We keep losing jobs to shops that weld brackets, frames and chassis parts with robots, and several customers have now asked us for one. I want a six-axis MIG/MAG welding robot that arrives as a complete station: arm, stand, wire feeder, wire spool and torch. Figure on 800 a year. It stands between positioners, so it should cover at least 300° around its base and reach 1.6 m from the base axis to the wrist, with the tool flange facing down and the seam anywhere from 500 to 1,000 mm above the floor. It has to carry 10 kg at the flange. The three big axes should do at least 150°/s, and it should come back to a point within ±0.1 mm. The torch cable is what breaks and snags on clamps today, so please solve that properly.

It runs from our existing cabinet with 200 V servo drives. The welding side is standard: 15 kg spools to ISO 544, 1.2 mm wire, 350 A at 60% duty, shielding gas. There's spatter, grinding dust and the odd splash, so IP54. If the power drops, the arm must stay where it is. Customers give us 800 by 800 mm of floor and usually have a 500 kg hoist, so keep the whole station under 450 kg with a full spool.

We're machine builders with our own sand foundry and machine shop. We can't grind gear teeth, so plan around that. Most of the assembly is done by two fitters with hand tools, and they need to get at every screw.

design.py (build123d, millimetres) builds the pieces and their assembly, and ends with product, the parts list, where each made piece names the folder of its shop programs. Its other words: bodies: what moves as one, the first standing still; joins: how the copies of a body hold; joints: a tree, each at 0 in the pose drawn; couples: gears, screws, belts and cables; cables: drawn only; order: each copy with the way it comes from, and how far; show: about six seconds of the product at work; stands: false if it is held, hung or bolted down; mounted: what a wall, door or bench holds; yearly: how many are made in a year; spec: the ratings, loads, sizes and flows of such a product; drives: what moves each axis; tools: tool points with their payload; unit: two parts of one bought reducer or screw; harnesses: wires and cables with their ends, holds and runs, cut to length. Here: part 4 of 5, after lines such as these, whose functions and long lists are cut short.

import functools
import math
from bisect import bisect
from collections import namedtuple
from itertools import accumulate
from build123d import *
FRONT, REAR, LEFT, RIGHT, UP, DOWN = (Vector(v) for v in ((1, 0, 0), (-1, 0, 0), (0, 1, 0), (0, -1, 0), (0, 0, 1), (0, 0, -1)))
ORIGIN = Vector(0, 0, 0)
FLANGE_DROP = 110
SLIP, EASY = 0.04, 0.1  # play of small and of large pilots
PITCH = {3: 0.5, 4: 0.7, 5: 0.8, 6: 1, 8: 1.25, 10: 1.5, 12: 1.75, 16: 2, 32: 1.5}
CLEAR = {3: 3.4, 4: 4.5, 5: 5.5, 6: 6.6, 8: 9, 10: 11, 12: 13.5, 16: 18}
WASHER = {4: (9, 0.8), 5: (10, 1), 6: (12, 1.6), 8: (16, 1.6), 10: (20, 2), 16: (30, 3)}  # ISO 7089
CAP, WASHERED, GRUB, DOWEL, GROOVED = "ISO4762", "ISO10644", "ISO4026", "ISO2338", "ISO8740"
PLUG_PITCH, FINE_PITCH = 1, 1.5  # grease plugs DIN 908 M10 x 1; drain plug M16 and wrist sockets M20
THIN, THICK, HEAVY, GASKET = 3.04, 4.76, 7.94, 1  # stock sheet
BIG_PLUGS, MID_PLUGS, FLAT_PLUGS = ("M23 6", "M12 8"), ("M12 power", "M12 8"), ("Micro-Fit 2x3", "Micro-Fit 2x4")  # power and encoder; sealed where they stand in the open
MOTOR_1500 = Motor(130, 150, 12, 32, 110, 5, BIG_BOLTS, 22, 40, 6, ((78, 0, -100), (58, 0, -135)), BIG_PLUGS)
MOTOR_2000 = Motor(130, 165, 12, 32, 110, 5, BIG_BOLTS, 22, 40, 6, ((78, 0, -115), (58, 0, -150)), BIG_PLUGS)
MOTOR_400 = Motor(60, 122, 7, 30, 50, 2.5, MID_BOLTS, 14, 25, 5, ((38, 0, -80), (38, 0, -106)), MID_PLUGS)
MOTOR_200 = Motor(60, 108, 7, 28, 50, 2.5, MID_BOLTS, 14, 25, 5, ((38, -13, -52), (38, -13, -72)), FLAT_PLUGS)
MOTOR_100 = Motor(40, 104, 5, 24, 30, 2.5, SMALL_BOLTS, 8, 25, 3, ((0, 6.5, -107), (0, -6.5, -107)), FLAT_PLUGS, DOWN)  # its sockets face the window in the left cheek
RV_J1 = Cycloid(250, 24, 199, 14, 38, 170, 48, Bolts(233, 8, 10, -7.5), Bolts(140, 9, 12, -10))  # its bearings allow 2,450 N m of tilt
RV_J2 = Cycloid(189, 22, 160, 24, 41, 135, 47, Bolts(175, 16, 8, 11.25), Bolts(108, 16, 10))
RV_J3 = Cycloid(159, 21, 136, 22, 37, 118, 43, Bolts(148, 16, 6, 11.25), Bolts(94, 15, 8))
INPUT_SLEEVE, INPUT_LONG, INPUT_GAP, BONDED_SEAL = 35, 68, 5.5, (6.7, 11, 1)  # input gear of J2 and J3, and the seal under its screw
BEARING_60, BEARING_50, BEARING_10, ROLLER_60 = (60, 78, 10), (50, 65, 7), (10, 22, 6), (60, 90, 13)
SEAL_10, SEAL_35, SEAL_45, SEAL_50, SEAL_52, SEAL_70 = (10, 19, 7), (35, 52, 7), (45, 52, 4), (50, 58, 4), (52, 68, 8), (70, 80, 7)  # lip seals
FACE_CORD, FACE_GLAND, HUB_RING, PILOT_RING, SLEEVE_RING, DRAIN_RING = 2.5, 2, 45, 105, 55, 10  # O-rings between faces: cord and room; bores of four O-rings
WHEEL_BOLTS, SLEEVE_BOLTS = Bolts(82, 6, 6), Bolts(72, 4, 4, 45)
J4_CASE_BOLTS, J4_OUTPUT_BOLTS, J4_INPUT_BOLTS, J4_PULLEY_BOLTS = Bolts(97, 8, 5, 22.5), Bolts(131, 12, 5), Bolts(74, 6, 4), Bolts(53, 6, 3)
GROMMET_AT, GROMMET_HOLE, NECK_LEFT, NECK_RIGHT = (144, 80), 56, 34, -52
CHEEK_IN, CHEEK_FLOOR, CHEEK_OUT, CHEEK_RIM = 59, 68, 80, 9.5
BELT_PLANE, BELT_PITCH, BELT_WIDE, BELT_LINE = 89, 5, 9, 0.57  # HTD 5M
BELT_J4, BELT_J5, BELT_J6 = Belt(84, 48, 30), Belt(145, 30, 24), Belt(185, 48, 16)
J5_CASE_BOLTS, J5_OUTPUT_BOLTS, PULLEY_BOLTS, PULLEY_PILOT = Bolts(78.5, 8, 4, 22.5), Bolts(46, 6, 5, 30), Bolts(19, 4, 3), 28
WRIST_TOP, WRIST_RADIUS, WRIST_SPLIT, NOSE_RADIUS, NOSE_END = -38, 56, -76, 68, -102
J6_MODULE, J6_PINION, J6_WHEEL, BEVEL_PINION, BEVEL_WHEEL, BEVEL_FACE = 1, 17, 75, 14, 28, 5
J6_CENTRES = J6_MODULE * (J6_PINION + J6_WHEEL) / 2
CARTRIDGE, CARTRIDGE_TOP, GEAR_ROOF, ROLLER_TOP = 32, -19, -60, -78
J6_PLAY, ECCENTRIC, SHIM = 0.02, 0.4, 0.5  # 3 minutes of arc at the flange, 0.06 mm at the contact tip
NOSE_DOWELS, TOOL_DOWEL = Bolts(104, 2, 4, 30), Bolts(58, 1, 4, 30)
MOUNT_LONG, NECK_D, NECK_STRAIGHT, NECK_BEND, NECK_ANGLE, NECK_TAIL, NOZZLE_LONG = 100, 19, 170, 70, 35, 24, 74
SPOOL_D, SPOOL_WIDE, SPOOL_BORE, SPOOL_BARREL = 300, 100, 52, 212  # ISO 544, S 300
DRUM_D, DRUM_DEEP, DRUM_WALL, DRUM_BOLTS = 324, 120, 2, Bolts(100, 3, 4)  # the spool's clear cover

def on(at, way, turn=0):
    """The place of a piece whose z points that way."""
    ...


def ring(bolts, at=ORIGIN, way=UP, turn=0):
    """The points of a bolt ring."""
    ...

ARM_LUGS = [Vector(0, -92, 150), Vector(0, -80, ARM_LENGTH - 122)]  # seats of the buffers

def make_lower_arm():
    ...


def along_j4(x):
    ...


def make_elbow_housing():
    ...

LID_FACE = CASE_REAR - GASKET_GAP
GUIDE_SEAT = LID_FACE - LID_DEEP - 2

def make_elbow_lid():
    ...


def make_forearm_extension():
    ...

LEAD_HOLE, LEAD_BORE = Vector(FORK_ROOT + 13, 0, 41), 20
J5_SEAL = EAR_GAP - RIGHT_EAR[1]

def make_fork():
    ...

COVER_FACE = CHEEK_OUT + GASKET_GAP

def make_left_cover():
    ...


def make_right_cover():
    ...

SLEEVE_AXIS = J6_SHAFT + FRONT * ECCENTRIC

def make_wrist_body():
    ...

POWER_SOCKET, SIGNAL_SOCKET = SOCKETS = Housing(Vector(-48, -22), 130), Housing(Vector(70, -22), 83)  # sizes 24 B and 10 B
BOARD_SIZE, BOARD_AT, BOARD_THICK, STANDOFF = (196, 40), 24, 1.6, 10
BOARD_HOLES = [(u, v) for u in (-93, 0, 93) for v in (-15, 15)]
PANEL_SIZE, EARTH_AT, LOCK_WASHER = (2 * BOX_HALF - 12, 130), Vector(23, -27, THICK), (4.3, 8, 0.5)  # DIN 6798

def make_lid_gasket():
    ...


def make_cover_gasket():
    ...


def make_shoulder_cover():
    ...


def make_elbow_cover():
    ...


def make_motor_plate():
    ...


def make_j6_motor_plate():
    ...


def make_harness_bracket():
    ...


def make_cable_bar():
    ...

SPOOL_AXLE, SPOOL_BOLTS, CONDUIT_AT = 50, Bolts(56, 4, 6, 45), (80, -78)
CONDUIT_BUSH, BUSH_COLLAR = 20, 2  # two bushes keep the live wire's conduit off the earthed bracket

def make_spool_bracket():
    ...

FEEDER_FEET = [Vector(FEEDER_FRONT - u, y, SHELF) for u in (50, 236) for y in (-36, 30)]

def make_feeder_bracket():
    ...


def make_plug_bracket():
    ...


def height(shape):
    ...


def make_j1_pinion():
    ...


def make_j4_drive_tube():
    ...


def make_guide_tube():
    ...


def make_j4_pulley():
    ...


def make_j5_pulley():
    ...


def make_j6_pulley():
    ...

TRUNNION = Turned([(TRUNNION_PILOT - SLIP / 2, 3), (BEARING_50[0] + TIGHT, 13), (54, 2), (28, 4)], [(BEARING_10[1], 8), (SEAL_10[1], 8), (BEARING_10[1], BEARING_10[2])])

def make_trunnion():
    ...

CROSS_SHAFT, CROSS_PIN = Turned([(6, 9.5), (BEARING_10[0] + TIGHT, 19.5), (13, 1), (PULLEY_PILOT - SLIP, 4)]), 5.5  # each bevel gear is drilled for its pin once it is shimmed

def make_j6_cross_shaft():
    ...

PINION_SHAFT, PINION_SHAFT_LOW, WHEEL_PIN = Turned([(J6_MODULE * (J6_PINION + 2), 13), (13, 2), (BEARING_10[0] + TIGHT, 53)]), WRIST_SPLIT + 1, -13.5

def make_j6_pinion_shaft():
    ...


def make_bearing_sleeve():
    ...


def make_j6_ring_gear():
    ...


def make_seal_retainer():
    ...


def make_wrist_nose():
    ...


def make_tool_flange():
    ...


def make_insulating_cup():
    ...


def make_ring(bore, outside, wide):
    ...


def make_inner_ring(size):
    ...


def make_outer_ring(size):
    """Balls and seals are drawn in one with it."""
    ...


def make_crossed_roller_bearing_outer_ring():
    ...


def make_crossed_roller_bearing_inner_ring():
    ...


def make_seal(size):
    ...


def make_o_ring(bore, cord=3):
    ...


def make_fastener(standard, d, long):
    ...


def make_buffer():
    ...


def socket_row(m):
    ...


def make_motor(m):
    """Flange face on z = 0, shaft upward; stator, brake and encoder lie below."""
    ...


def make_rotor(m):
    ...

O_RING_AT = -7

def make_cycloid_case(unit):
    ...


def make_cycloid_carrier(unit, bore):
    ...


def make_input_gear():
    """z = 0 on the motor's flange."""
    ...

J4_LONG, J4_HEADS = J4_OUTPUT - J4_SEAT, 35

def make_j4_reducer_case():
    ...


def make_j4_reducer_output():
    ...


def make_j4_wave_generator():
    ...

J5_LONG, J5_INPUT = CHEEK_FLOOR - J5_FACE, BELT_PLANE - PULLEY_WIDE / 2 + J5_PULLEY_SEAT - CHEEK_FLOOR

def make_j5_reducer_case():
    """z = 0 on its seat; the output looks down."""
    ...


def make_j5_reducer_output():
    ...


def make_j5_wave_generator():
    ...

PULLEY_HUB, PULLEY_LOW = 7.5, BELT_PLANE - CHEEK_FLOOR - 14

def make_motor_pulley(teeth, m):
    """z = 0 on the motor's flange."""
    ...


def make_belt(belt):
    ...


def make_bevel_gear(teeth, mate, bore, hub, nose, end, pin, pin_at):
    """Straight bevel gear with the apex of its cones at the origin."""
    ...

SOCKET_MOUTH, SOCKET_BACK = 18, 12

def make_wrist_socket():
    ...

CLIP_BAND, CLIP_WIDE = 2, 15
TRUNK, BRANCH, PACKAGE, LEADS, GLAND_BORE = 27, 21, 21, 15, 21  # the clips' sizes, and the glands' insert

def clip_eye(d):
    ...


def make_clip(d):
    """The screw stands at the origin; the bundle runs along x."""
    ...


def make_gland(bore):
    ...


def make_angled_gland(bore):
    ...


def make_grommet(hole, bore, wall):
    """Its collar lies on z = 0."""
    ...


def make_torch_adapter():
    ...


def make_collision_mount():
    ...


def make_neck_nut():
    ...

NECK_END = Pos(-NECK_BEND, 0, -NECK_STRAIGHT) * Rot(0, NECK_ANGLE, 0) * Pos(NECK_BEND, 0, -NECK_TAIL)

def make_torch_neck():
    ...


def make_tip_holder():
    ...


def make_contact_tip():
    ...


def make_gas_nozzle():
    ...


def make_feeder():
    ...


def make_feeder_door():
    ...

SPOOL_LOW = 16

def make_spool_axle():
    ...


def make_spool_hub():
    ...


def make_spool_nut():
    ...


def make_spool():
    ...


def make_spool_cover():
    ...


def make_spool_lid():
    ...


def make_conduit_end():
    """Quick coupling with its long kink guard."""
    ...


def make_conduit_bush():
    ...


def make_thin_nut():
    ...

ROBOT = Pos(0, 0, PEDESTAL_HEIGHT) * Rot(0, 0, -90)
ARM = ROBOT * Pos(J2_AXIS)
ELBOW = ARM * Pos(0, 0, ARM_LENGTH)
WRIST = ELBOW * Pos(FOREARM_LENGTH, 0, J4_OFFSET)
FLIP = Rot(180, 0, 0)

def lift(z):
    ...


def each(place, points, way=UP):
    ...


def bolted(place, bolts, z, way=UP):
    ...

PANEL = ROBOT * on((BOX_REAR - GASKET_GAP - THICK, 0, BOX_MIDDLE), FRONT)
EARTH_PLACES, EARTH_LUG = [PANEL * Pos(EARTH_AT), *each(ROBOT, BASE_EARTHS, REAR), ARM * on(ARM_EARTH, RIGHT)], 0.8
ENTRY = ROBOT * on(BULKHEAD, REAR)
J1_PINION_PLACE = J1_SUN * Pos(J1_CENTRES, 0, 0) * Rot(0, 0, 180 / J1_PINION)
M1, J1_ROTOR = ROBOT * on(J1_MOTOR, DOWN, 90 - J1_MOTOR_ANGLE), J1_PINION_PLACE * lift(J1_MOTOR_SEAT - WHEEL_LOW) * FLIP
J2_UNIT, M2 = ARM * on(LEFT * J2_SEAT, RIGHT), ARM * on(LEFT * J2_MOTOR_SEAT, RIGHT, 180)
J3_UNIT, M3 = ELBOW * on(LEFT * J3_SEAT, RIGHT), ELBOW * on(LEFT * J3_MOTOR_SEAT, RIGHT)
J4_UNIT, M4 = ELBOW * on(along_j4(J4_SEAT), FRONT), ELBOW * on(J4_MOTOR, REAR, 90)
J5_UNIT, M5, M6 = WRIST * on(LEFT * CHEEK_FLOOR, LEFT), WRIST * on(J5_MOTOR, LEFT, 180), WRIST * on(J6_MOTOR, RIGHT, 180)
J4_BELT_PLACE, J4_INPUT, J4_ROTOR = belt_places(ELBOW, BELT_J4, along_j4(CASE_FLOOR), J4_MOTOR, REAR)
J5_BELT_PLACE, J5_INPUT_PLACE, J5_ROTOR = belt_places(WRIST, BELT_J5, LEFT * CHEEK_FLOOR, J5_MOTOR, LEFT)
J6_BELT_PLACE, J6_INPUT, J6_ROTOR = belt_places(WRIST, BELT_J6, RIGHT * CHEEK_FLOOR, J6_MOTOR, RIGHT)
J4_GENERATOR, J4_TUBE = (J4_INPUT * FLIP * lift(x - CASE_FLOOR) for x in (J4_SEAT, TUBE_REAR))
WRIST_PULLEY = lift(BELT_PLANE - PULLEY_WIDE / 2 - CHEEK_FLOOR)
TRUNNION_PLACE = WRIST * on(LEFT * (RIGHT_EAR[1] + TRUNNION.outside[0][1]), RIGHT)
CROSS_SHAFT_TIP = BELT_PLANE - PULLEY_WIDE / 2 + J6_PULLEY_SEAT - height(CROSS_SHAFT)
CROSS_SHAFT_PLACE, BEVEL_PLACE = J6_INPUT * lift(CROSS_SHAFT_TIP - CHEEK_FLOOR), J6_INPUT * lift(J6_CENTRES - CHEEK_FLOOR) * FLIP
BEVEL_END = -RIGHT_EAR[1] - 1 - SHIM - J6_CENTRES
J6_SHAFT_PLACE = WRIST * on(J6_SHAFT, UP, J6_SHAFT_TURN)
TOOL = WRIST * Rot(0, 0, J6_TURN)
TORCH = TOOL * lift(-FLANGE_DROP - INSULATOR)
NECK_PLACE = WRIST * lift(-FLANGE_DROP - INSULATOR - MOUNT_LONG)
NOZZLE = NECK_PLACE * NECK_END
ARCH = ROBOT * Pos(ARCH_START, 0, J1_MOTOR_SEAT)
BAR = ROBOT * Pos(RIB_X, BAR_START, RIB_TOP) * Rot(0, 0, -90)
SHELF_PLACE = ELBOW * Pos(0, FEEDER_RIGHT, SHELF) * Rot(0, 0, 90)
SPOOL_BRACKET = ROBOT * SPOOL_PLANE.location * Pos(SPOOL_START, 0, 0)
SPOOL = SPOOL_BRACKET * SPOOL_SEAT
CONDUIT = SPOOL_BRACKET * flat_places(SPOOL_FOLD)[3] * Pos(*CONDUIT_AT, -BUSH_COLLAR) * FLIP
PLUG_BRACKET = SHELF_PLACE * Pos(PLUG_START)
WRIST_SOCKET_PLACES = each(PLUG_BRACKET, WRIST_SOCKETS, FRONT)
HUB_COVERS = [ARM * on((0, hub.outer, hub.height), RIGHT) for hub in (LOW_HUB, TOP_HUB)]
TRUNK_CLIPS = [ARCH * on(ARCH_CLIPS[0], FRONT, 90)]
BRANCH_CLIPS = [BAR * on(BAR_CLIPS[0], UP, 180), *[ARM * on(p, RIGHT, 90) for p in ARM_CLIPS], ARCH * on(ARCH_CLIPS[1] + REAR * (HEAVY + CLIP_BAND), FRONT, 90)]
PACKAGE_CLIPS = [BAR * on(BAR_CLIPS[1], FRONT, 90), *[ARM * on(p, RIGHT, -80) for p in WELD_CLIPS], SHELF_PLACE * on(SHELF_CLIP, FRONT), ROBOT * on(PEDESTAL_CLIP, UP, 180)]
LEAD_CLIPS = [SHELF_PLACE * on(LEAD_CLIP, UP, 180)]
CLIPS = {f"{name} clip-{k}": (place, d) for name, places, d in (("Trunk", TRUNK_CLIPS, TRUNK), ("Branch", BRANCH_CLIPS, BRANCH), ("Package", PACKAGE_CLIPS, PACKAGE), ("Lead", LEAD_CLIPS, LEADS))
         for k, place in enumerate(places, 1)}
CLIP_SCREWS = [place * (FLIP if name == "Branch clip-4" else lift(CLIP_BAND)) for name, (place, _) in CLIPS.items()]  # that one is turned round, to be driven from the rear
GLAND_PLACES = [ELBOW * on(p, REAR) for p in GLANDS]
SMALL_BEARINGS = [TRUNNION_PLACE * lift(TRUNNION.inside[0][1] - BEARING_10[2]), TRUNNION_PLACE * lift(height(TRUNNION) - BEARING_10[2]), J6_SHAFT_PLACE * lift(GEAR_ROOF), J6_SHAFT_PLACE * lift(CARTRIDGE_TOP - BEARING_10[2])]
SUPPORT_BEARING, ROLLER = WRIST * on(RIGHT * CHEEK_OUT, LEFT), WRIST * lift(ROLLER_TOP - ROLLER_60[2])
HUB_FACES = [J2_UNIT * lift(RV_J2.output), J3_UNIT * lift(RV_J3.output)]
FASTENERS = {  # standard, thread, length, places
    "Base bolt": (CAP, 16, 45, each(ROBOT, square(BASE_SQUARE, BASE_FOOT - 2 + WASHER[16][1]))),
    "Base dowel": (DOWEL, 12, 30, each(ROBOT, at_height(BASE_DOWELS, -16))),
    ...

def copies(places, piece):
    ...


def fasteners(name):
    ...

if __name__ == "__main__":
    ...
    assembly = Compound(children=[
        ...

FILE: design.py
        M1 * lift(MOTOR_1500.pilot_high + FACE_GLAND / 2) * make_o_ring(PILOT_RING, FACE_CORD),  # Motor O-ring-1
        M1 * make_motor(MOTOR_1500),  # J1 motor-1
        J1_ROTOR * make_rotor(MOTOR_1500),  # J1 rotor-1
        J1_PINION_PLACE * make_j1_pinion(),  # J1 pinion-1
        J1_PINION_PLACE * FLIP * make_ring(CLEAR[6], 32, 3),  # Shaft end washer-1
        ARCH * make_harness_bracket(),  # Harness bracket-1
        BAR * make_cable_bar(),  # Cable bar-1
        J2_UNIT * make_cycloid_case(RV_J2),  # J2 reducer case-1
        J2_UNIT * make_cycloid_carrier(RV_J2, INPUT_SLEEVE + 2),  # J2 reducer carrier-1
        J2_UNIT * lift(O_RING_AT) * make_o_ring(RV_J2.body - 5),  # J2 O-ring-1
        M2 * make_input_gear(),  # J2 input gear-1
        M2 * make_motor(MOTOR_2000),  # J2 motor-1
        M2 * make_rotor(MOTOR_2000),  # J2 rotor-1
        *copies([J2_UNIT * lift(-RV_J2.behind - 13), J3_UNIT * lift(-RV_J3.behind - 13)], make_seal(SEAL_35)),  # Input seal
        *copies([motor * lift(INPUT_GAP + INPUT_LONG) for motor in (M2, M3)], make_ring(*BONDED_SEAL)),  # Bonded seal
        *copies([face * lift(FACE_GLAND / 2) for face in HUB_FACES], make_o_ring(HUB_RING, FACE_CORD)),  # Hub O-ring
        ARM * make_lower_arm(),  # Lower arm-1
        HUB_COVERS[0] * make_shoulder_cover(),  # Shoulder cover-1
        HUB_COVERS[1] * make_elbow_cover(),  # Elbow cover-1
        *copies(each(ARM, ARM_LUGS, LEFT), make_buffer()),  # Buffer
        ELBOW * make_elbow_housing(),  # Elbow housing-1
        J3_UNIT * make_cycloid_case(RV_J3),  # J3 reducer case-1
        J3_UNIT * make_cycloid_carrier(RV_J3, INPUT_SLEEVE + 2),  # J3 reducer carrier-1
        J3_UNIT * lift(O_RING_AT) * make_o_ring(RV_J3.body - 5),  # J3 O-ring-1
        M3 * make_input_gear(),  # J3 input gear-1
        M3 * make_motor(MOTOR_1500),  # J3 motor-1
        M3 * make_rotor(MOTOR_1500),  # J3 rotor-1
        J4_UNIT * make_j4_reducer_case(),  # J4 reducer case-1
        J4_UNIT * make_j4_reducer_output(),  # J4 reducer output-1
        J4_GENERATOR * make_j4_wave_generator(),  # J4 wave generator-1
        J4_TUBE * make_j4_drive_tube(),  # J4 drive tube-1
        J4_INPUT * lift(-1) * make_j4_pulley(),  # J4 pulley-1
        M4 * make_motor(MOTOR_400),  # J4 motor-1
        J4_ROTOR * make_rotor(MOTOR_400),  # J4 rotor-1
        J4_ROTOR * make_motor_pulley(BELT_J4.driver, MOTOR_400),  # J4 motor pulley-1
        J4_BELT_PLACE * make_belt(BELT_J4),  # J4 belt-1
        *copies([M4 * Rot(0, 0, -90), M5 * Rot(0, 0, 180)], make_motor_plate()),  # Motor plate
        ELBOW * on(FRONT * LID_FACE, FRONT) * make_lid_gasket(),  # Lid gasket-1
        ELBOW * make_elbow_lid(),  # Elbow lid-1
        ELBOW * on(along_j4(GUIDE_SEAT - 5), FRONT) * make_guide_tube(),  # Guide tube-1
        GLAND_PLACES[0] * make_gland(GLAND_BORE),  # Harness gland-1
        GLAND_PLACES[1] * make_angled_gland(GLAND_BORE),  # Package gland-1
        ELBOW * on((GROMMET_AT[0], NECK_LEFT + 3, GROMMET_AT[1]), LEFT) * make_grommet(GROMMET_HOLE, GROMMET_HOLE - 5, 9),  # Elbow grommet-1
        WRIST * make_forearm_extension(),  # Forearm extension-1
        WRIST * make_fork(),  # Fork-1
        WRIST * on(LEAD_HOLE, REAR) * make_grommet(LEAD_BORE, LEADS + 0.5, 9),  # Fork grommet-1
        M5 * make_motor(MOTOR_200),  # J5 motor-1
        J5_ROTOR * make_rotor(MOTOR_200),  # J5 rotor-1
        J5_ROTOR * make_motor_pulley(BELT_J5.driver, MOTOR_200),  # J5 motor pulley-1
        J5_BELT_PLACE * make_belt(BELT_J5),  # J5 belt-1
        J5_INPUT_PLACE * WRIST_PULLEY * make_j5_pulley(),  # J5 pulley-1
        J5_UNIT * make_j5_reducer_case(),  # J5 reducer case-1
        J5_UNIT * make_j5_reducer_output(),  # J5 reducer output-1
        J5_INPUT_PLACE * make_j5_wave_generator(),  # J5 wave generator-1
        M6 * make_motor(MOTOR_100),  # J6 motor-1
        J6_ROTOR * make_rotor(MOTOR_100),  # J6 rotor-1
        M6 * Rot(0, 0, 180) * make_j6_motor_plate(),  # J6 motor plate-1
        J6_ROTOR * make_motor_pulley(BELT_J6.driver, MOTOR_100),  # J6 motor pulley-1
        J6_BELT_PLACE * make_belt(BELT_J6),  # J6 belt-1
        J6_INPUT * WRIST_PULLEY * make_j6_pulley(),  # J6 pulley-1
        *copies(each(WRIST, [LEFT * COVER_FACE, RIGHT * CHEEK_OUT], RIGHT), make_cover_gasket()),  # Cover gasket
        WRIST * make_left_cover(),  # Left cover-1
        WRIST * make_right_cover(),  # Right cover-1
        WRIST * make_wrist_body(),  # Wrist body-1
        TRUNNION_PLACE * make_trunnion(),  # Trunnion-1
        SUPPORT_BEARING * make_inner_ring(BEARING_50),  # Bearing 6810 inner-1
        SUPPORT_BEARING * make_outer_ring(BEARING_50),  # Bearing 6810 outer-1
        *copies(SMALL_BEARINGS, make_inner_ring(BEARING_10)),  # Bearing 6900 inner
        *copies(SMALL_BEARINGS, make_outer_ring(BEARING_10)),  # Bearing 6900 outer
        WRIST * on(RIGHT * J5_SEAL, RIGHT) * make_seal(SEAL_50),  # J5 seal-1
        TRUNNION_PLACE * lift(height(TRUNNION) - BEARING_10[2] - 0.5) * FLIP * make_seal(SEAL_10),  # Cross shaft seal-1
        BEVEL_PLACE * lift(-BEVEL_END - SHIM) * make_ring(6.05, 12, SHIM),  # Pinion shim-1
        WRIST * Pos(SLEEVE_AXIS) * lift(CARTRIDGE_TOP) * make_ring(22, CARTRIDGE - EASY, SHIM),  # Sleeve shim-1
        CROSS_SHAFT_PLACE * make_j6_cross_shaft(),  # J6 cross shaft-1
        BEVEL_PLACE * make_bevel_gear(BEVEL_PINION, BEVEL_WHEEL, 6, 10.6, 10, BEVEL_END, 2, J6_CENTRES - CROSS_SHAFT_TIP - CROSS_PIN),  # Bevel pinion-1
        J6_SHAFT_PLACE * make_bevel_gear(BEVEL_WHEEL, BEVEL_PINION, BEARING_10[0], 18, 13, -CARTRIDGE_TOP, 3, WHEEL_PIN),  # Bevel wheel-1
        J6_SHAFT_PLACE * lift(PINION_SHAFT_LOW) * make_j6_pinion_shaft(),  # J6 pinion shaft-1
        WRIST * Pos(SLEEVE_AXIS) * lift(GEAR_ROOF) * make_bearing_sleeve(),  # Bearing sleeve-1
        WRIST * lift(NOSE_END) * make_wrist_nose(),  # Wrist nose-1
        WRIST * lift(NOSE_END) * make_seal_retainer(),  # Seal retainer-1
        WRIST * lift(NOSE_END) * make_seal(SEAL_70),  # J6 seal-1
        WRIST * lift(GEAR_ROOF + SEAL_45[2]) * FLIP * make_seal(SEAL_45),  # J6 inner seal-1
        ROLLER * make_crossed_roller_bearing_inner_ring(),  # Crossed roller inner-1
        ROLLER * make_crossed_roller_bearing_outer_ring(),  # Crossed roller outer-1
        TOOL * lift(ROLLER_TOP) * make_j6_ring_gear(),  # J6 ring gear-1
        TOOL * lift(-FLANGE_DROP) * make_tool_flange(),  # Tool flange-1
        *copies(bolted(TORCH, TOOL_DOWEL, -4), make_fastener(DOWEL, 4 - SLIP, 16)),  # Tool dowel
        TORCH * make_insulating_cup(),  # Insulating cup-1
        TORCH * make_torch_adapter(),  # Torch adapter-1
        TORCH * make_collision_mount(),  # Collision mount-1
        NECK_PLACE * make_torch_neck(),  # Torch neck-1
        NECK_PLACE * make_neck_nut(),  # Neck nut-1
        NOZZLE * make_tip_holder(),  # Tip holder-1
        NOZZLE * make_contact_tip(),  # Contact tip-1
        NOZZLE * make_gas_nozzle(),  # Gas nozzle-1
        SHELF_PLACE * make_feeder_bracket(),  # Feeder bracket-1
        PLUG_BRACKET * make_plug_bracket(),  # Plug bracket-1
        *copies(WRIST_SOCKET_PLACES, make_wrist_socket()),  # Wrist socket
        ELBOW * make_feeder(),  # Wire feeder-1
        ELBOW * make_feeder_door(),  # Feeder door-1
        SPOOL_BRACKET * make_spool_bracket(),  # Spool bracket-1
        SPOOL * make_spool_axle(),  # Spool axle-1
        SPOOL * lift(10) * make_ring(20.2, 44, 2.1),  # Spool brake washer-1
        SPOOL * make_spool_hub(),  # Spool hub-1
        SPOOL * lift(SPOOL_LOW) * make_spool(),  # Spool-1
        SPOOL * lift(SPOOL_LOW + 6) * make_ring(SPOOL_BARREL, SPOOL_D - 14, SPOOL_WIDE - 12),  # Wire coil-1
        SPOOL * lift(SPOOL_LOW + SPOOL_WIDE) * make_spool_nut(),  # Spool nut-1
        SPOOL * make_spool_cover(),  # Spool cover-1
        SPOOL * lift(DRUM_DEEP) * make_spool_lid(),  # Spool lid-1
        CONDUIT * make_conduit_end(),  # Conduit end-1
        *copies([CONDUIT * lift(-BUSH_COLLAR), CONDUIT * lift(-BUSH_COLLAR - HEAVY) * FLIP], make_conduit_bush()),  # Conduit bush
        CONDUIT * lift(-HEAVY - 2 * BUSH_COLLAR - 8) * make_thin_nut(),  # Conduit nut-1
        *copies(TRUNK_CLIPS, make_clip(TRUNK)),  # Trunk clip
        *copies(BRANCH_CLIPS, make_clip(BRANCH)),  # Branch clip
        *copies(PACKAGE_CLIPS, make_clip(PACKAGE)),  # Package clip
        *copies(LEAD_CLIPS, make_clip(LEADS)),  # Lead clip
        *fasteners("Base bolt"),  # Base bolt
        *fasteners("Base dowel"),  # Base dowel
        *fasteners("Panel screw"),  # Panel screw
        *fasteners("Socket screw"),  # Socket screw
        *fasteners("Earth screw"),  # Earth screw
        *fasteners("Board screw"),  # Board screw
        *fasteners("J1 case screw"),  # J1 case screw
        *fasteners("J1 output screw"),  # J1 output screw
        *fasteners("Sleeve screw"),  # Sleeve screw
        *fasteners("Wheel screw"),  # Wheel screw
        *fasteners("Pinion screw"),  # Pinion screw
        *fasteners("Stop screw"),  # Stop screw
        *fasteners("J1 motor screw"),  # J1 motor screw
        *fasteners("J2 motor screw"),  # J2 motor screw
        *fasteners("J3 motor screw"),  # J3 motor screw
        *fasteners("Input gear screw"),  # Input gear screw
        *fasteners("J2 case screw"),  # J2 case screw
        *fasteners("J2 output screw"),  # J2 output screw
        *fasteners("J3 case screw"),  # J3 case screw
        *fasteners("J3 output screw"),  # J3 output screw
        *fasteners("Hub cover screw"),  # Hub cover screw
        *fasteners("Harness bracket screw"),  # Harness bracket screw
        *fasteners("Cable bar screw"),  # Cable bar screw
        *fasteners("Clip screw"),  # Clip screw
        *fasteners("Spool bracket screw"),  # Spool bracket screw
        *fasteners("Spool axle screw"),  # Spool axle screw
        *fasteners("Spool cover screw"),  # Spool cover screw
        *fasteners("J4 case screw"),  # J4 case screw
        *fasteners("J4 output screw"),  # J4 output screw
        *fasteners("Drive tube screw"),  # Drive tube screw
        *fasteners("J4 pulley screw"),  # J4 pulley screw
        *fasteners("J4 motor screw"),  # J4 motor screw
        *fasteners("J4 plate screw"),  # J4 plate screw
        *fasteners("Lid screw"),  # Lid screw
        *fasteners("Guide tube screw"),  # Guide tube screw
        *fasteners("Shelf screw"),  # Shelf screw
        *fasteners("Feeder screw"),  # Feeder screw
        *fasteners("Fork screw"),  # Fork screw
        *fasteners("J5 motor screw"),  # J5 motor screw
        *fasteners("J5 plate screw"),  # J5 plate screw
        *fasteners("J6 motor screw"),  # J6 motor screw
        *fasteners("J6 plate screw"),  # J6 plate screw
        *fasteners("J5 case screw"),  # J5 case screw
        *fasteners("J5 output screw"),  # J5 output screw
        *fasteners("J5 pulley screw"),  # J5 pulley screw
        *fasteners("J6 pulley screw"),  # J6 pulley screw
        *fasteners("Trunnion screw"),  # Trunnion screw
        *fasteners("Bevel pinion pin"),  # Bevel pinion pin
        *fasteners("Bevel wheel pin"),  # Bevel wheel pin
        *fasteners("Nose dowel"),  # Nose dowel
        *fasteners("Nose screw"),  # Nose screw
        *fasteners("Ring gear screw"),  # Ring gear screw
        *fasteners("Torch screw"),  # Torch screw
        *fasteners("Left cover screw"),  # Left cover screw
        *fasteners("Right cover screw"),  # Right cover screw
        *fasteners("Set screw"),  # Set screw
        *fasteners("Mesh screw"),  # Mesh screw
        *fasteners("Entry screw"),  # Entry screw
        *fasteners("Plug bracket screw"),  # Plug bracket screw
        *fasteners("Fork dowel"),  # Fork dowel
    ])


# ======== Product ========
BLUE, BLACK = "#0a6ed1 paint", "black paint"
ALLOY, IRON, STEEL, BAR_ALLOY, GEAR_STEEL, RUBBER = "aluminium A356", "ductile iron", "mild steel S235", "aluminium 6061-T6", "alloy steel 42CrMo4", "rubber NBR"  # the A356 castings are ordered in T6, and the foundry's oven is no step of this shop
MADE = {
    "Foot plate": (STEEL, BLUE), "Column half": (STEEL, BLUE), "Top plate": (STEEL, BLUE),
    "Base": ("cast iron", BLUE), "Turret": (IRON, BLUE), "Lower arm": (ALLOY, BLUE), "Elbow housing": (ALLOY, BLUE), "Elbow lid": (ALLOY, BLUE),
    "Forearm extension": (ALLOY, BLUE), "Fork": (ALLOY, BLUE), "Left cover": (ALLOY, BLUE), "Right cover": (ALLOY, BLUE), "Wrist body": (ALLOY, BLUE),
    "Connector plate": (STEEL, BLUE), "Shoulder cover": (STEEL, BLUE), "Elbow cover": (STEEL, BLUE),
    "Harness bracket": (STEEL, BLACK), "Cable bar": (STEEL, BLACK), "Plug bracket": (STEEL, BLACK), "Spool bracket": (STEEL, BLACK), "Feeder bracket": ("aluminium 5052-H32", BLACK),
    "Motor plate": (STEEL, "zinc steel"), "J6 motor plate": (STEEL, "zinc steel"),
    "Connector gasket": (RUBBER, "black rubber"), "Lid gasket": (RUBBER, "black rubber"), "Cover gasket": (RUBBER, "black rubber"),
    "J1 sleeve": ("steel C45", "blackened steel"), "J1 wheel": (GEAR_STEEL, "steel"), "J1 pinion": (GEAR_STEEL, "steel"),
    "J4 drive tube": (BAR_ALLOY, "aluminium"), "Guide tube": ("acetal (POM)", "black plastic"),
    "J4 pulley": (BAR_ALLOY, "aluminium"), "J5 pulley": (BAR_ALLOY, "aluminium"), "J6 pulley": (BAR_ALLOY, "aluminium"),
    "Trunnion": ("steel C45", "steel"), "J6 cross shaft": (GEAR_STEEL, "steel"), "J6 pinion shaft": ("case-hardening steel 16MnCr5", "steel"),
    "Bearing sleeve": ("steel C45", "steel"), "J6 ring gear": (GEAR_STEEL, "steel"), "Wrist nose": (BAR_ALLOY, BLUE), "Seal retainer": ("steel C45", BLUE),
    "Tool flange": (GEAR_STEEL, "blackened steel"), "Insulating cup": ("phenolic laminate", "black plastic"), "Battery board": ("FR4", "green plastic"),
}


def bought(name, finish, material, grams, *threads):
    return {"bought": name, "finish": finish, "material": material, "grams": grams, **({"threads": [t for group in threads for t in group]} if threads else {})}


def thread(d, low, high, points=(ORIGIN,), male=False, pitch=None):
    return [{"male": male, "d": d, "pitch": pitch or PITCH[d], "from": p + UP * low, "to": p + UP * high} for p in points]


def servo(axis, m, rating, grams):
    name = f"AC servo motor 200 V {rating}, {m.side} mm flange, with key, shaft seal, 24 V spring brake and 17-bit multi-turn encoder"
    end = [thread(6, m.shaft_long, m.shaft_long - 16)] if m.plugs == BIG_PLUGS else []
    return {f"{axis} motor": bought(name, BLACK, "aluminium", grams * 0.75), f"{axis} rotor": bought(name, "steel", "steel", grams * 0.25, *end)}


def cycloid(axis, unit, name, grams, gear, gear_grams, gear_threads=(), more=()):
    output = thread(unit.output_bolts.thread, unit.output, unit.output - 19, ring(unit.output_bolts))
    return {f"{axis} reducer case": bought(name, "blackened steel", "alloy steel", grams * 0.35), f"{axis} reducer carrier": bought(name, "steel", "alloy steel", grams * 0.65, output, *more),
            f"{axis} {gear}": bought(name, "steel", "alloy steel", gear_grams, *gear_threads), f"{axis} O-ring": {"bought": f"ORING {unit.body - 5}x3"}}


def belt_drive(axis, belt, m, grams):
    hole = [{"male": False, "d": 4, "pitch": 0.7, "from": (-m.shaft / 2 - 6, 0, PULLEY_LOW + PULLEY_HUB / 2), "to": (-m.shaft / 2, 0, PULLEY_LOW + PULLEY_HUB / 2)}]
    return {f"{axis} motor pulley": bought(f"timing pulley HTD 5M, {belt.driver} teeth, 9 mm belt, bore {m.shaft}, keyway", "aluminium", "aluminium 6061", grams, hole),
            f"{axis} belt": {**bought(f"timing belt round-tooth 5 mm, 9 wide, endless, {belt.teeth * BELT_PITCH} long, {belt.teeth} teeth", "black rubber", "rubber", belt.teeth * 0.18), "flexible": True}}


def bearing(piece, name, grams):
    return {f"{piece} {race}": bought(name, "steel", "bearing steel", grams / 2) for race in ("inner", "outer")}


def seal(size, grams):
    return bought("rotary shaft seal {} x {} x {}, type A, nbr".format(*size), "black rubber", RUBBER, grams)


def fastener(standard, d, long):
    if standard == WASHERED:
        return {"bought": f"socket cap screw M{d} x {long} with captive washer, ISO 10644", "finish": "blackened steel", "material": "steel", "threads": thread(d, 0, WASHER[d][1] - long, male=True)}
    if standard == GROOVED:
        return {"bought": f"grooved pin ISO 8740 {d}x{long}", "finish": "steel", "material": "steel"}
    return {"bought": f"{standard} {d}x{long}", "finish": "steel"} if standard == DOWEL else {"bought": f"{standard} M{d}x{long}", "finish": "blackened steel"}


def clip(d):
    return bought(f"rubber-lined P-clip DIN 3016, {d} x {CLIP_WIDE}", "zinc steel", "steel", d)


J4_GEAR = "strain wave reducer, large-bore unit 32, 50 to 1, 76 N m, bore 46, with crossed roller bearing"
J5_GEAR = "strain wave reducer, flat unit 20, 80 to 1, 24 N m, with crossed roller bearing"
BEVELS = "hardened bevel gear, module 1, {} teeth, of a lapped pair 2 to 1"
FEEDER = "robot wire feeder, four rolls, 24 V 80 W, with gas valve"  # the ways of gas and wire through feeder, mount and neck aren't drawn
SPOOL_HUB, WIRE = "spool hub with friction brake, for a 52 mm bore", "spool of 15 kg welding wire, 1.2 mm, ISO 544"
MOUNT, TORCH_NECK = "torch collision mount with switch, for a hollow wrist", "air-cooled MIG torch neck 350 A, 35 degrees"
BOUGHT = {
    **servo("J1", MOTOR_1500, "1.5 kW 4.8 N m", 7400), **servo("J2", MOTOR_2000, "1.8 kW 8.6 N m, peak 22, to 3500 rpm", 9000), **servo("J3", MOTOR_1500, "1.5 kW 4.8 N m", 7400),
    **servo("J4", MOTOR_400, "400 W 1.27 N m", 1600), **servo("J5", MOTOR_200, "200 W 0.64 N m", 1200), **servo("J6", MOTOR_100, "100 W 0.32 N m", 650),
    **cycloid("J1", RV_J1, "hollow cycloidal reducer, size 100C, 36.75 to 1, 980 N m, with main bearings and seal", 19500, "centre gear", 700,
              [thread(6, 0, -12, ring(WHEEL_BOLTS))], [thread(4, RV_J1.output, RV_J1.output - 10, ring(SLEEVE_BOLTS))]),
    **cycloid("J2", RV_J2, "two-stage cycloidal reducer, size 100N, 121 to 1, 1000 N m, with main bearings and seal", 13900, "input gear", 280),
    **cycloid("J3", RV_J3, "two-stage cycloidal reducer, size 42N, 121 to 1, 412 N m, with main bearings and seal", 6300, "input gear", 280),
    "J4 reducer case": bought(J4_GEAR, "steel", "alloy steel", 1300),
    "J4 reducer output": bought(J4_GEAR, "steel", "bearing steel", 1200, thread(5, J4_LONG, J4_LONG - 11, ring(J4_OUTPUT_BOLTS))),
    "J4 wave generator": bought(J4_GEAR, "steel", "alloy steel", 600, thread(4, -10, -1, ring(J4_INPUT_BOLTS))),
    "J5 reducer case": bought(J5_GEAR, "steel", "alloy steel", 370),
    "J5 reducer output": bought(J5_GEAR, "steel", "bearing steel", 200, thread(5, -J5_LONG, 11 - J5_LONG, ring(J5_OUTPUT_BOLTS))),
    "J5 wave generator": bought(J5_GEAR, "steel", "alloy steel", 110, thread(3, J5_INPUT, J5_INPUT - 7, ring(PULLEY_BOLTS))),
    **belt_drive("J4", BELT_J4, MOTOR_400, 55), **belt_drive("J5", BELT_J5, MOTOR_200, 38), **belt_drive("J6", BELT_J6, MOTOR_100, 18),
    **bearing("Bearing 6812", "thin section bearing 60 x 78 x 10, radial, 11.4 kN, 2RS, C3", 104), **bearing("Bearing 6810", "thin section bearing 50 x 65 x 7, radial, 6.1 kN, 2RS, C3", 52),
    **bearing("Crossed roller", "crossed roller bearing 60 x 90 x 13, split outer ring, 24.3 kN", 300),
    "Bearing 6900 inner": {"bought": "BEARING 6900"}, "Bearing 6900 outer": {"bought": "BEARING 6900"},
    "Bevel pinion": bought(BEVELS.format(BEVEL_PINION), "blackened steel", "alloy steel", 7), "Bevel wheel": bought(BEVELS.format(BEVEL_WHEEL), "blackened steel", "alloy steel", 28),
    "J1 seal": seal(SEAL_52, 22), "Input seal": seal(SEAL_35, 12), "J5 seal": seal(SEAL_50, 5), "Cross shaft seal": seal(SEAL_10, 3), "J6 seal": seal(SEAL_70, 16), "J6 inner seal": seal(SEAL_45, 4),
    "Pinion shim": bought(f"shim ring 6 x 12 x {SHIM}, steel, DIN 988", "steel", "steel", 0.3), "Sleeve shim": bought(f"shim ring 22 x 32 x {SHIM}, steel, DIN 988", "steel", "steel", 1.7),  # lapped to suit each wrist
    "Drain O-ring": {"bought": f"ORING {DRAIN_RING}x{FACE_CORD}"}, "Sleeve O-ring": {"bought": f"ORING {SLEEVE_RING}x3"}, "Motor O-ring": {"bought": f"ORING {PILOT_RING}x{FACE_CORD}"}, "Hub O-ring": {"bought": f"ORING {HUB_RING}x{FACE_CORD}"},
    "Bonded seal": bought("bonded seal M6, 6.7 x 11 x 1, nitrile, 400 bar", "zinc steel", "steel", 0.4), "Base washer": {"bought": "ISO7089 M16"},
    "Tool dowel": bought("zirconia dowel pin 4 x 16, insulating", "white ceramic", "ceramic", 1.2),

    "Floor anchor": bought("floor anchor M20 with nut and washer", "zinc steel", "steel", 240),  # its 170 mm in the concrete are left off
    "Power socket": bought("heavy-duty modular bulkhead socket, size 24 B, 400 V, 12 crimp contacts of 40 A and 24 of 16 A", "grey paint", "aluminium", 380),
    "Socket": bought("heavy-duty bulkhead socket, size 10 B, 42 crimp contacts, 250 V 10 A, coded", "grey paint", "aluminium", 190),  # signals only
    "Wrist socket": bought("M23 panel socket, 16 contacts, 250 V 8 A, coded, IP67, potted back M20 x 1.5", "nickel", "brass", 45, thread(20, 0, -SOCKET_BACK, male=True, pitch=FINE_PITCH)),
    "Trunk entry": bought(f"split flanged cable entry with strain relief, IP54, insert {TRUNK}", "black plastic", "PA6", 35),
    "Earth lock washer": bought("serrated lock washer DIN 6798 A 4.3", "zinc steel", "steel", 0.12),
    "Standoff": bought("hexagon standoff M3 x 10, male and female", "brass", "brass", 2, thread(3, 0, -4, male=True), thread(3, STANDOFF, 3)),
    "Stop sleeve": bought("stop roller 16 x 30 x 26, polyurethane on a steel bush of 20", "black plastic", "steel", 36),
    "Buffer": bought("stop pin 30 x 22 with M16 stud, hardened steel in a polyurethane jacket", BLUE, "steel", 110, thread(16, 0, -22, male=True)),
    "Grease plug": bought("screw plug DIN908 M10x1, steel, hexagon socket 5, with captive sealing ring", "blackened steel", "steel", 7, thread(10, 0, -8, male=True, pitch=PLUG_PITCH)),
    "Drain plug": bought("screw plug DIN908 M16x1.5, steel, hexagon socket 8, with captive sealing ring", "blackened steel", "steel", 24, thread(16, 0, -12, male=True, pitch=FINE_PITCH)),
    "Shaft end washer": bought("shaft end washer 6.6 x 32 x 3", "blackened steel", "steel", 18),
    **{f"{name} gland": bought(f"split cable gland M32 x 1.5, {form}, insert {GLAND_BORE}", "black plastic", "PA6", 30, thread(32, 0, -11, male=True)) for name, form in (("Harness", "straight"), ("Package", "swivelling 45 degree elbow"))},
    "Elbow grommet": bought("rubber sleeve grommet for a 56 mm hole", "black rubber", RUBBER, 8), "Fork grommet": bought("slit rubber sleeve grommet for a 20 mm hole", "black rubber", RUBBER, 2),
    "Trunk clip": clip(TRUNK), "Branch clip": clip(BRANCH), "Package clip": clip(PACKAGE), "Lead clip": clip(LEADS),
    "Torch adapter": bought("adapter flange of the " + MOUNT + ", with insulating bushes", "black plastic", "aluminium", 160, thread(72, -16, 0, male=True, pitch=1.5)),
    "Collision mount": bought(MOUNT, BLACK, "aluminium", 850, thread(72, 0, -17, pitch=1.5), thread(30, -MOUNT_LONG, -MOUNT_LONG - 16, male=True, pitch=1.5)),
    "Torch neck": bought(TORCH_NECK, "black plastic", "copper", 380, [{"male": male, "d": d, "pitch": 1, "from": (NECK_END * lift(-14)).position, "to": (NECK_END * lift(z)).position} for male, d, z in ((True, 16, 0), (False, 10, -3))]),
    "Neck nut": bought(TORCH_NECK, "black plastic", "brass", 110, thread(30, 0, -22, pitch=1.5)),
    "Tip holder": bought("contact tip holder with gas diffuser", "brass", "brass", 32, thread(10, -14, -5, male=True, pitch=1), thread(6, -46, -37)),
    "Contact tip": bought("contact tip M6 for 1.2 mm wire", "copper", "copper", 11, thread(6, -46, -39, male=True)),
    "Gas nozzle": bought("conical gas nozzle, bore 15, with insulator", "nickel", "copper", 95, thread(16, 0, -14, pitch=1)),
    "Wire feeder": bought(FEEDER, BLACK, "steel", 5400, thread(6, HEAVY, HEAVY + 12, FEEDER_FEET)),
    "Feeder door": bought(FEEDER, "#c0281e paint", "steel", 580),
    "Spool axle": bought(SPOOL_HUB, "blackened steel", "steel", 600, thread(6, 0, 10, ring(SPOOL_BOLTS))), "Spool brake washer": bought(SPOOL_HUB, "black rubber", "rubber", 3),
    "Spool hub": bought(SPOOL_HUB, "black plastic", "PA6-GF30", 250, thread(48, SPOOL_LOW + SPOOL_WIDE - 2, SPOOL_LOW + SPOOL_WIDE + 16, male=True, pitch=3)),
    "Spool nut": bought("hand nut M48 x 3 for a spool hub", "black plastic", "PA6", 70, thread(48, 0, 19, pitch=3)),
    "Spool": bought(WIRE, "white plastic", "PS", 800), "Wire coil": bought(WIRE, "steel", "steel", 15000),
    "Spool cover": bought("dust cover for a 300 mm wire spool", "clear", "PC", 460), "Spool lid": bought("push-on lid of a 300 mm spool's dust cover", "clear", "PC", 215),
    "Conduit end": bought("wire conduit coupling M16 with kink guard", "black plastic", "brass", 130, thread(16, 0, -22, male=True)),
    "Conduit bush": bought("insulating shoulder washer M16, nylon", "black plastic", "PA6", 2), "Conduit nut": {"bought": "ISO4035 M16"},
}


def point(place, at=ORIGIN):
    return (place * Pos(Vector(at))).position


def heading(place, way=UP):
    return point(place, way) - place.position


def named(text):
    """Copies, from names with commas between: a name without a number is every copy of a fastener, or the only copy of another piece."""
    names = [name.strip() for name in text.split(",")]
    return [copy for name in names for copy in ([name] if name.rpartition("-")[2].isdigit() else [f"{name}-{k + 1}" for k in range(len(FASTENERS[name][3]) if name in FASTENERS else 1)])]


def put(text, way=None, travel=60, place=ROBOT):
    step = {"put": [text] if text[0] == "@" else named(text)}
    return step if way is None else {**step, "from": heading(place, way), "travel": travel}


def fit(text):
    """Fasteners go in along their own axis."""
    name, _, number = named(text)[0].rpartition("-")
    return put(text, UP, FASTENERS[name][2] + 1, FASTENERS[name][3][int(number) - 1])


def fit_from_side(name, aside=None):
    """Between the two flanges of the extension, and between the wrist's ears, screws are brought in from the side."""
    _, _, long, places = FASTENERS[name]
    middle = sum((place.position for place in places), ORIGIN) / len(places)
    return [{"put": [copy], "path": [heading(place) * (long + 1), place.position - middle if aside is None else aside]} for copy, place in zip(named(name), places)]


def group(name, *steps):
    return {"group": name, "steps": list(steps)}


def hinge(name, parent, child, place, way=UP, **more):
    return {"name": name, "type": "hinge", "on": parent, "moves": child, "at": point(place), "axis": heading(place, way), **more}


def pairs(kind, *texts):
    return [[copy, named(text)[-1], kind] for text in texts for copy in named(text)[:-1]]


def geared_motor(axis, number):
    return group(f"{axis} drive", put(f"{axis} motor, {axis} rotor"), put(f"{axis} input gear", RIGHT), put(f"Bonded seal-{number}", RIGHT, 20), fit(f"Input gear screw-{number}"))


def belt_motor(axis, motor_plate, number, way):
    return group(f"{axis} drive", put(f"{axis} motor, {axis} rotor"), put(motor_plate, way), fit(f"{axis} motor screw"), put(f"{axis} motor pulley", way), fit(f"Set screw-{number}"))


def sealed_reducer(axis, way):
    return group(f"{axis} reducer", put(f"{axis} reducer case, {axis} reducer carrier"), put(f"{axis} O-ring", way, 40))


def belt_on(axis):
    return {"put": [f"{axis} belt-1"], "in_place": "wound"}


ORDER = [
    put("Foot plate"), put("Column half-1", UP), put("Column half-2", FRONT), put("Top plate", UP), put("Floor anchor-1, Floor anchor-2, Floor anchor-3, Floor anchor-4", UP), fit("Base dowel"),
    group("centre gear", put("J1 centre gear"), put("J1 wheel", UP), fit("Wheel screw"), put("Bearing 6812 inner-1, Bearing 6812 outer-1", UP)),
    sealed_reducer("J1", UP), group("sleeve", put("J1 sleeve"), put("Sleeve O-ring", UP, 140)), group("base", put("Base"), put("Drain O-ring", UP), put("Drain plug", RIGHT, 20)),
    group("turret", put("Turret"), put("J1 seal", DOWN, 90), put("@centre gear", DOWN, 120), put("@J1 reducer", DOWN), fit("J1 case screw"), put("@sleeve", DOWN, 150), fit("Sleeve screw"),
          put("Stop sleeve", DOWN), fit("Stop screw"), put("@base", DOWN, 120), fit("J1 output screw")),
    put("@turret", UP), put("Base washer-1, Base washer-2, Base washer-3, Base washer-4", UP, 20), fit("Base bolt"), put("Earth lock washer-2, Earth lock washer-3", REAR, 120), fit("Earth screw-2, Earth screw-3"),
    group("J1 drive", put("J1 motor, J1 rotor"), put("J1 pinion", DOWN), put("Shaft end washer", DOWN), fit("Pinion screw")),
    put("Motor O-ring", UP), put("@J1 drive", UP, 120), fit("J1 motor screw"), put("Grease plug-1, Grease plug-2", UP, 20),
    put("Input seal-1", RIGHT, 80), sealed_reducer("J2", LEFT), put("@J2 reducer", RIGHT), fit("J2 case screw"), geared_motor("J2", 1), put("@J2 drive", LEFT, 120), fit("J2 motor screw"),
    group("lower arm", put("Lower arm"), put("Buffer-1, Buffer-2, Hub O-ring-1, Hub O-ring-2", LEFT, 40), put("Grease plug-4, Grease plug-5, Earth lock washer-4", RIGHT, 40), fit("Earth screw-4")),
    put("@lower arm", RIGHT), fit("J2 output screw"),
    sealed_reducer("J3", LEFT), geared_motor("J3", 2), group("J4 drive", put("J4 motor, J4 rotor"), put("J4 motor pulley", REAR), fit("Set screw-1")),
    group("J4 reducer", put("J4 reducer case, J4 reducer output, J4 wave generator"), put("J4 drive tube", REAR), fit("Drive tube screw")),
    group("elbow", put("Elbow housing"), put("Input seal-2", RIGHT, 80), put("@J3 reducer", RIGHT), fit("J3 case screw"), put("@J3 drive", LEFT, 160), fit("J3 motor screw"), put("Grease plug-3", DOWN, 20),
          put("@J4 reducer", FRONT, 170), fit("J4 case screw"), put("Bearing 6812 inner-2, Bearing 6812 outer-2", REAR), put("J4 pulley", REAR), fit("J4 pulley screw"),
          put("Motor plate-1", REAR), fit("J4 plate screw"), put("@J4 drive", FRONT, 170), fit("J4 motor screw"), belt_on("J4"),
          put("Lid gasket", REAR, 30), put("Elbow lid", REAR, 30), fit("Lid screw"), put("Guide tube", REAR, 220), fit("Guide tube screw"),
          put("Harness gland-1, Package gland-1", REAR, 20), put("Elbow grommet", LEFT, 20)),
    put("@elbow", LEFT), fit("J3 output screw"), put("Shoulder cover, Elbow cover", RIGHT, 20), fit("Hub cover screw"),
    put("Forearm extension", FRONT), *fit_from_side("J4 output screw"),
    group("pinion shaft", put("Bearing sleeve"), put("Bearing 6900 inner-3, Bearing 6900 outer-3", DOWN), put("Bearing 6900 inner-4, Bearing 6900 outer-4", UP), put("J6 pinion shaft", DOWN, 70),
          put("Sleeve shim", UP), put("Bevel wheel", UP), fit("Bevel wheel pin")),
    group("nose", put("Wrist nose"), put("Crossed roller inner, Crossed roller outer", DOWN), put("Seal retainer", DOWN), put("J6 seal", DOWN), put("Tool flange", DOWN), put("J6 ring gear", UP), fit("Ring gear screw")),
    group("wrist", put("Wrist body"), put("J6 inner seal", DOWN), put("Nose dowel", DOWN, 20)),
    group("cross shaft", put("J6 cross shaft"), put("Bearing 6900 inner-2, Bearing 6900 outer-2", LEFT)),
    group("trunnion", put("Trunnion"), put("Bearing 6810 inner, Bearing 6810 outer", LEFT), put("Cross shaft seal", RIGHT), put("Bearing 6900 inner-1, Bearing 6900 outer-1", LEFT),
          put("@cross shaft", RIGHT), put("Pinion shim", LEFT), put("Bevel pinion", LEFT), fit("Bevel pinion pin")),
    belt_motor("J5", "Motor plate-2", 2, LEFT), belt_motor("J6", "J6 motor plate", 3, RIGHT),
    group("fork", put("Fork"), fit("Fork dowel"), put("Fork grommet", REAR, 30), put("@wrist", FRONT, 160), put("J5 reducer case, J5 reducer output, J5 wave generator", LEFT), fit("J5 case screw"), *fit_from_side("J5 output screw", UP * 90),
          put("@pinion shaft", DOWN, 90), put("@nose", DOWN), fit("Nose screw"), put("Mesh screw", FRONT, 40),
          put("J5 seal", RIGHT), put("@trunnion", RIGHT), fit("Trunnion screw"), put("J5 pulley", LEFT), fit("J5 pulley screw"), put("J6 pulley", RIGHT), fit("J6 pulley screw"),
          put("@J5 drive", LEFT, 140), fit("J5 plate screw"), belt_on("J5"), put("@J6 drive", RIGHT, 140), fit("J6 plate screw"), belt_on("J6")),
    put("@fork", FRONT), *fit_from_side("Fork screw"),
    put("Harness bracket", UP), fit("Harness bracket screw"), put("Cable bar", RIGHT), fit("Cable bar screw"), put("Feeder bracket", UP, 30), fit("Shelf screw"),
    put("Plug bracket", UP), fit("Plug bracket screw"), put("Wrist socket-1, Wrist socket-2", LEFT, 20), put("Trunk entry", REAR, 170), fit("Entry screw"),
    *[step for k, (name, place) in enumerate(zip(CLIPS, CLIP_SCREWS), 1) for step in (put(name, UP, 20, place), fit(f"Clip screw-{k}"))],
    put("Wire feeder, Feeder door", UP, 200), fit("Feeder screw"),
    group("connector plate", put("Connector plate"), put("Power socket, Socket", REAR), fit("Socket screw"), put("Earth lock washer-1", FRONT, 20), fit("Earth screw-1"),
          put(", ".join(f"Standoff-{k + 1}" for k in range(len(BOARD_HOLES))), FRONT, 20), put("Battery board", FRONT), fit("Board screw")),
    put("Connector gasket", REAR), put("@connector plate", REAR), fit("Panel screw"),
    put("Cover gasket-1", LEFT), put("Left cover", LEFT), fit("Left cover screw"), put("Cover gasket-2", RIGHT), put("Right cover", RIGHT), fit("Right cover screw"),
    put("Tool dowel", DOWN, 20), put("Insulating cup", DOWN), put("Torch adapter", DOWN), fit("Torch screw"), put("Collision mount", DOWN), put("Torch neck, Neck nut", DOWN),
    put("Tip holder", DOWN, 30, NOZZLE), put("Contact tip", DOWN, 30, NOZZLE), put("Gas nozzle", DOWN, 90, NOZZLE),
    put("Spool bracket", LEFT), fit("Spool bracket screw"), put("Conduit bush-1", UP, 10, CONDUIT), put("Conduit bush-2", DOWN, 10, CONDUIT), put("Conduit end", UP, 30, CONDUIT), put("Conduit nut", DOWN, 22, CONDUIT),
    put("Spool cover", LEFT, 160), fit("Spool cover screw"),
    put("Spool axle, Spool brake washer, Spool hub", LEFT, 140), fit("Spool axle screw"), put("Spool, Wire coil", LEFT, 140), put("Spool nut", LEFT), put("Spool lid", LEFT),
]


def path(place, *points):
    return [point(place, p) for p in points]


def end(copy, by, place, at, out, **more):
    return {"on": copy, "by": by, "at": point(place, at), "out": heading(place, out), **more}


def held(copy, place, at, along=FRONT):
    return {"by": copy, "at": point(place, at), "along": heading(place, along)}


def clipped(copy):
    return held(copy, CLIPS[copy][0], clip_eye(CLIPS[copy][1]))


def contacts(copy, at, out=UP, **more):
    return end(copy, "ferrule", PANEL, at, out, **more)


def base_ends(n):
    """Where a motor's power leads and its encoder cable begin."""
    return {f"power {n}": contacts("Power socket-1", POWER_SOCKET.at + Vector(15 * (n - 3.5), 0, 16), row=UP, pitch=4.5, amps=40 if n < 4 else 16),
            f"signal {n}": {"board": "Battery board-1", "ref": f"J{n}", "keyed": "numbered sleeve, and a lead that reaches no further"}}


def motor_ends(n):
    m, place, exit_way, _ = SERVOS[n]
    more = {"row": heading(place, socket_row(m))} if m.plugs == FLAT_PLUGS else {"exit": heading(place, exit_way)}
    return {f"{name} {n}": end(f"J{n} motor-1", plug, place, at, m.facing, keyed="coded housing and numbered sleeve", fitted_in_place=(name, n) == ("motor", 3), **more)
            for name, plug, at in zip(("motor", "encoder"), m.plugs, m.sockets)}


def all_ends(ends, axes):
    return {name: plug for n in axes for name, plug in ends(n).items()}


def terminal(name, n, pin, count):
    """The end and the pin of a core: J5 and J6 share the two sockets at the elbow."""
    return (name, str(pin + count * (n - 5))) if name in WRIST_ENDS else (f"{name} {n}", str(pin))


def motor_wires(n, start, stop):
    """Loose, fine-stranded cores bear the twist in the joints."""
    amps = SERVOS[n][3]
    size, brake = (2.5 if amps > 9 else 1.5, 0.8) if n < 4 else (0.5, 0.3)
    cores = [(f"U{n}", size, "brown", amps), (f"V{n}", size, "black", amps), (f"W{n}", size, "grey", amps), ("PE", size, "green-yellow", 0), (f"BRAKE{n}", 0.5, "red", brake), ("BRAKE_0V", 0.5, "blue", brake)]
    return [[net, *(".".join(terminal(name, n, pin, len(cores))) for name in (start, stop)), f"{mm2} mm2 flex 600 V {colour}", current] for pin, (net, mm2, colour, current) in enumerate(cores, 1)]


def encoder_cable(n, start, stop):
    """Three pairs, and the screen's drain wire, which has a pin of its own in every plug."""
    cores = [("+5V", "red", 0.11), ("GND", "black", 0.11), (f"SD{n}_P", "blue", 0.02), (f"SD{n}_N", "violet", 0.02), ("VBAT", "brown", 0.001), ("GND", "white", 0.001), ("FG", "green", 0)]
    return {"kind": "7x0.14 screened twisted-pair robot cable", "from": terminal(start, n, 1, 0)[0], "to": terminal(stop, n, 1, 0)[0],
            "cores": [[net, *(terminal(name, n, pin, len(cores))[1] for name in (start, stop)), colour, current] for pin, (net, colour, current) in enumerate(cores, 1)]}


def earth_end(n, out):
    return end(f"Earth screw-{n}", "ring M4", EARTH_PLACES[n - 1], UP * LOCK_WASHER[2], out, row=heading(EARTH_PLACES[n - 1]))


def braided(*via):
    return {"via": list(via), "cover": "braid"}


# The cabinet is left out. It holds the breaker and the fuses of every rail; its two-channel stop relay cuts the drives and the brake supply, so the spring brakes close.
# Earth: cabinet, Power socket-1, a lead each to the connector plate and the base, one from there to the lower arm, and a core to each motor, whose bare flange earths its casting.
# 3 x 200 V: cabinet drives 1 to 6, Power socket-1, power leads 1 to 6; 7.5, 10, 7.5, 2.8, 1.6 and 1.1 A; for seconds 22.5, 26 and 22.5 A on contacts of 40 A, and 8.4, 4.8 and 3.3 A on contacts of 16 A.
# 24 V, 3.3 A: cabinet brake outputs 1 to 6, Power socket-1, two cores of each power lead.
# 5 V, 0.66 A, and six RS-485 pairs: cabinet encoder inputs, Socket-1, the encoder link, the battery board, encoder cables 1 to 6.
# Screens (FG): each encoder's frame, its cable's drain wire, the battery board, and from there two standoffs to the earthed plate and two cores of the link to the cabinet cable's screen.
# The leads of J5 and J6 pass Wrist socket-1 (power) and Wrist socket-2 (encoders) on the elbow.
# 3.6 V, 0.2 mA: the cell on the battery board keeps the encoders' turn counts.
# 12 to 45 V, 350 A at 60% duty: welding source, welding package, feeder, torch cable. The package's control cable carries 24 V, 4 A for the feed motor
# and the gas valve, and the collision switch's loop.
SERVOS = dict(enumerate([(MOTOR_1500, M1, LEFT, 7.5), (MOTOR_2000, M2, LEFT, 10), (MOTOR_1500, M3, DOWN, 7.5), (MOTOR_400, M4, RIGHT, 2.8), (MOTOR_200, M5, None, 1.6), (MOTOR_100, M6, None, 1.1)], 1))
WRIST_ENDS = {"wrist power": 1, "wrist signal": 2}
EARTH_WIRE = ["PE", "socket.1", "stud.1", "2.5 mm2 flex green-yellow"]
LINK_NETS = ["+5V", "GND", "+5V", "GND", *[f"SD{n}_{side}" for n in range(1, 7) for side in "PN"], "FG", "FG"]
GAS_HOSE = "black silicone hose"  # good for 180 C; beside the welding lead it reaches 90
CONDUIT_LOOP = [("turret", (-325, 285, 835), (-2, -2, -1)), ("turret", (-350, 50, 727), (0, -1, 0)), ("lower arm", (-340, -190, 990), (-1, -1, 5)), ("elbow", (-400, -130, 1280), (1, 2, 3))]
HARNESSES = [  # each is crimped and tested on the bench; only the shells of the three M23 plugs at the elbow are closed round their inserts once these have passed the horn
    {"name": "Arm harness", "after": "Clip screw-11",
     "ends": {**all_ends(base_ends, range(1, 7)), **all_ends(motor_ends, range(1, 5)), "base earth": earth_end(3, REAR), "arm earth": earth_end(4, LEFT),
              **{name: end(f"Wrist socket-{k}", "M23 16", WRIST_SOCKET_PLACES[k - 1], UP * SOCKET_MOUTH, UP, exit=heading(ELBOW, Vector(0.5, 0, -0.866)), keyed="coded housing", fitted_in_place=True) for name, k in WRIST_ENDS.items()}},
     "holds": {"base": held("Trunk entry-1", ENTRY, UP * 3, UP), "turret": clipped("Trunk clip-1"), "arch": clipped("Branch clip-4"),
               "bar": clipped("Branch clip-1"), "arm foot": clipped("Branch clip-2"), "arm head": clipped("Branch clip-3"), "horn": held("Harness gland-1", GLAND_PLACES[0], UP * 25, UP),
               "neck": {"at": point(ELBOW, (GROMMET_AT[0] + 10, NECK_LEFT + 8, GROMMET_AT[1] - 6)), "along": heading(ELBOW, LEFT)}},
     "runs": [*[{"via": [f"power {n}", long, point(ROBOT, (-220, 30 + 5 * n, 56)), "base"], "cover": "tape"} for n, long in enumerate((225, 220, 200, 195, 205, 200), 1)],
              *[[f"signal {n}", long, "base"] for n, long in enumerate((225, 215, 205, 205, 215, 225), 1)],  # with slack to draw the connector plate out and change the cell
              ["base earth", 100, "base"], ["arm foot", 70, point(ARM, (-42, -170, 218)), "arm earth"],
              braided("base", 520, *path(ROBOT, (-60, 0, 48), (0, 0, 80), (0, 0, 130), (0, 0, 230), (0, 0, 340)), "turret"),
              braided("turret", 315, *path(ROBOT, (-12, 12, 490), (-60, 50, 470)), "motor 1"), ["turret", 265, *path(ROBOT, (-12, 12, 490), (-60, 40, 470)), "encoder 1"],
              braided("turret", 145, "motor 2"), ["turret", 205, "encoder 2"],
              {"via": ["turret", 165, *path(ROBOT, (-6, -8, 478), (-6, -62, 478)), "arch", 240, *path(ROBOT, (0, -76, 385), (20, -92, 335), (55, -135, 303)), "bar", 470, *path(ROBOT, (90, -255, 325), (115, -255, 420), (135, -198, 560)), "arm foot", 370, "arm head",
                       415, *path(ELBOW, (-75, -195, -30), (-72, -200, 85), (10, -177, 128)), "horn", 302, *path(ELBOW, (150, -135, 126), (156, -70, 116), (154, -15, 84)), "neck"], "cover": "grey sleeve"},
              braided("neck", 190, *path(ELBOW, (152, 105, 70), (136, 138, 36)), "motor 3"), ["neck", 245, *path(ELBOW, (150, 125, 70), (120, 172, 35)), "encoder 3"],
              braided("neck", 230, "motor 4"), ["neck", 260, "encoder 4"],
              braided("neck", 235, *path(ELBOW, (154, 100, 72), (110, 142, 76), (60, 130, 92)), "wrist power"), ["neck", 280, *path(ELBOW, (154, 105, 72), (100, 150, 72), (34, 134, 84)), "wrist signal"]],
     "wires": [*[wire for n in SERVOS for wire in motor_wires(n, "power", "motor" if n < 5 else "wrist power")], ["PE", "base earth.1", "arm earth.1", "1.5 mm2 flex 600 V green-yellow"]],
     "cables": [encoder_cable(n, "signal", "encoder" if n < 5 else "wrist signal") for n in SERVOS]},
    {"name": "Wrist harness", "after": "Clip screw-11",  # the stretch that J4 twists; its closed sleeve keeps the cores off the torch cable
     "ends": {**all_ends(motor_ends, (5, 6)), **{name: end(f"Wrist socket-{k}", "mould", WRIST_SOCKET_PLACES[k - 1], DOWN * SOCKET_BACK, DOWN, pitch=1) for name, k in WRIST_ENDS.items()}},
     "holds": {"shelf": clipped("Lead clip-1"), "fork": held("Fork grommet-1", WRIST, LEAD_HOLE + FRONT * 3)},
     "runs": [{"via": ["wrist power", 85, "shelf"], "cover": "sleeve"}, ["wrist signal", 71, "shelf"],
              {"via": ["shelf", 625, *path(ELBOW, (-8, -60, 146), (6, -54, 176), (44, -18, 181), (120, -4, 180), (260, -6, 180), (360, -28, 195)), "fork"], "cover": "sleeve"},
              ["fork", 105, "motor 5"], ["fork", 105, "encoder 5"],
              *[["fork", long, *path(WRIST, (-402, 30, 40), (-400, 66, 42), (-386, 88, 62)), name] for name, long in (("motor 6", 165), ("encoder 6", 180))]],  # these reach out of the window
     "wires": [wire for n in (5, 6) for wire in motor_wires(n, "wrist power", "motor")],
     "cables": [encoder_cable(n, "wrist signal", "encoder") for n in (5, 6)]},
    {"name": "Encoder link", "after": "Board screw-1",
     "ends": {"board": {"board": "Battery board-1", "ref": "J7"}, "socket": contacts("Socket-1", SIGNAL_SOCKET.at + Vector(0, -8, 16), row=heading(PANEL, FRONT), pitch=3.2, amps=10)},
     "runs": [{"via": ["board", 70, "socket"], "cover": "twisted"}],
     "wires": [[net, f"board.{pin}", f"socket.{pin}", "AWG26 " + {"V": "red", "D": "black", "P": "blue", "N": "violet", "G": "green"}[net[-1]], 0.33 if pin < 5 else 0.02] for pin, net in enumerate(LINK_NETS, 1)]},
    {"name": "Earth lead", "after": "Earth screw-1",
     "ends": {"socket": contacts("Power socket-1", POWER_SOCKET.at + Vector(50, 14, 16)), "stud": earth_end(1, LEFT)},
     "runs": [["socket", 65, "stud"]], "wires": [EARTH_WIRE]},
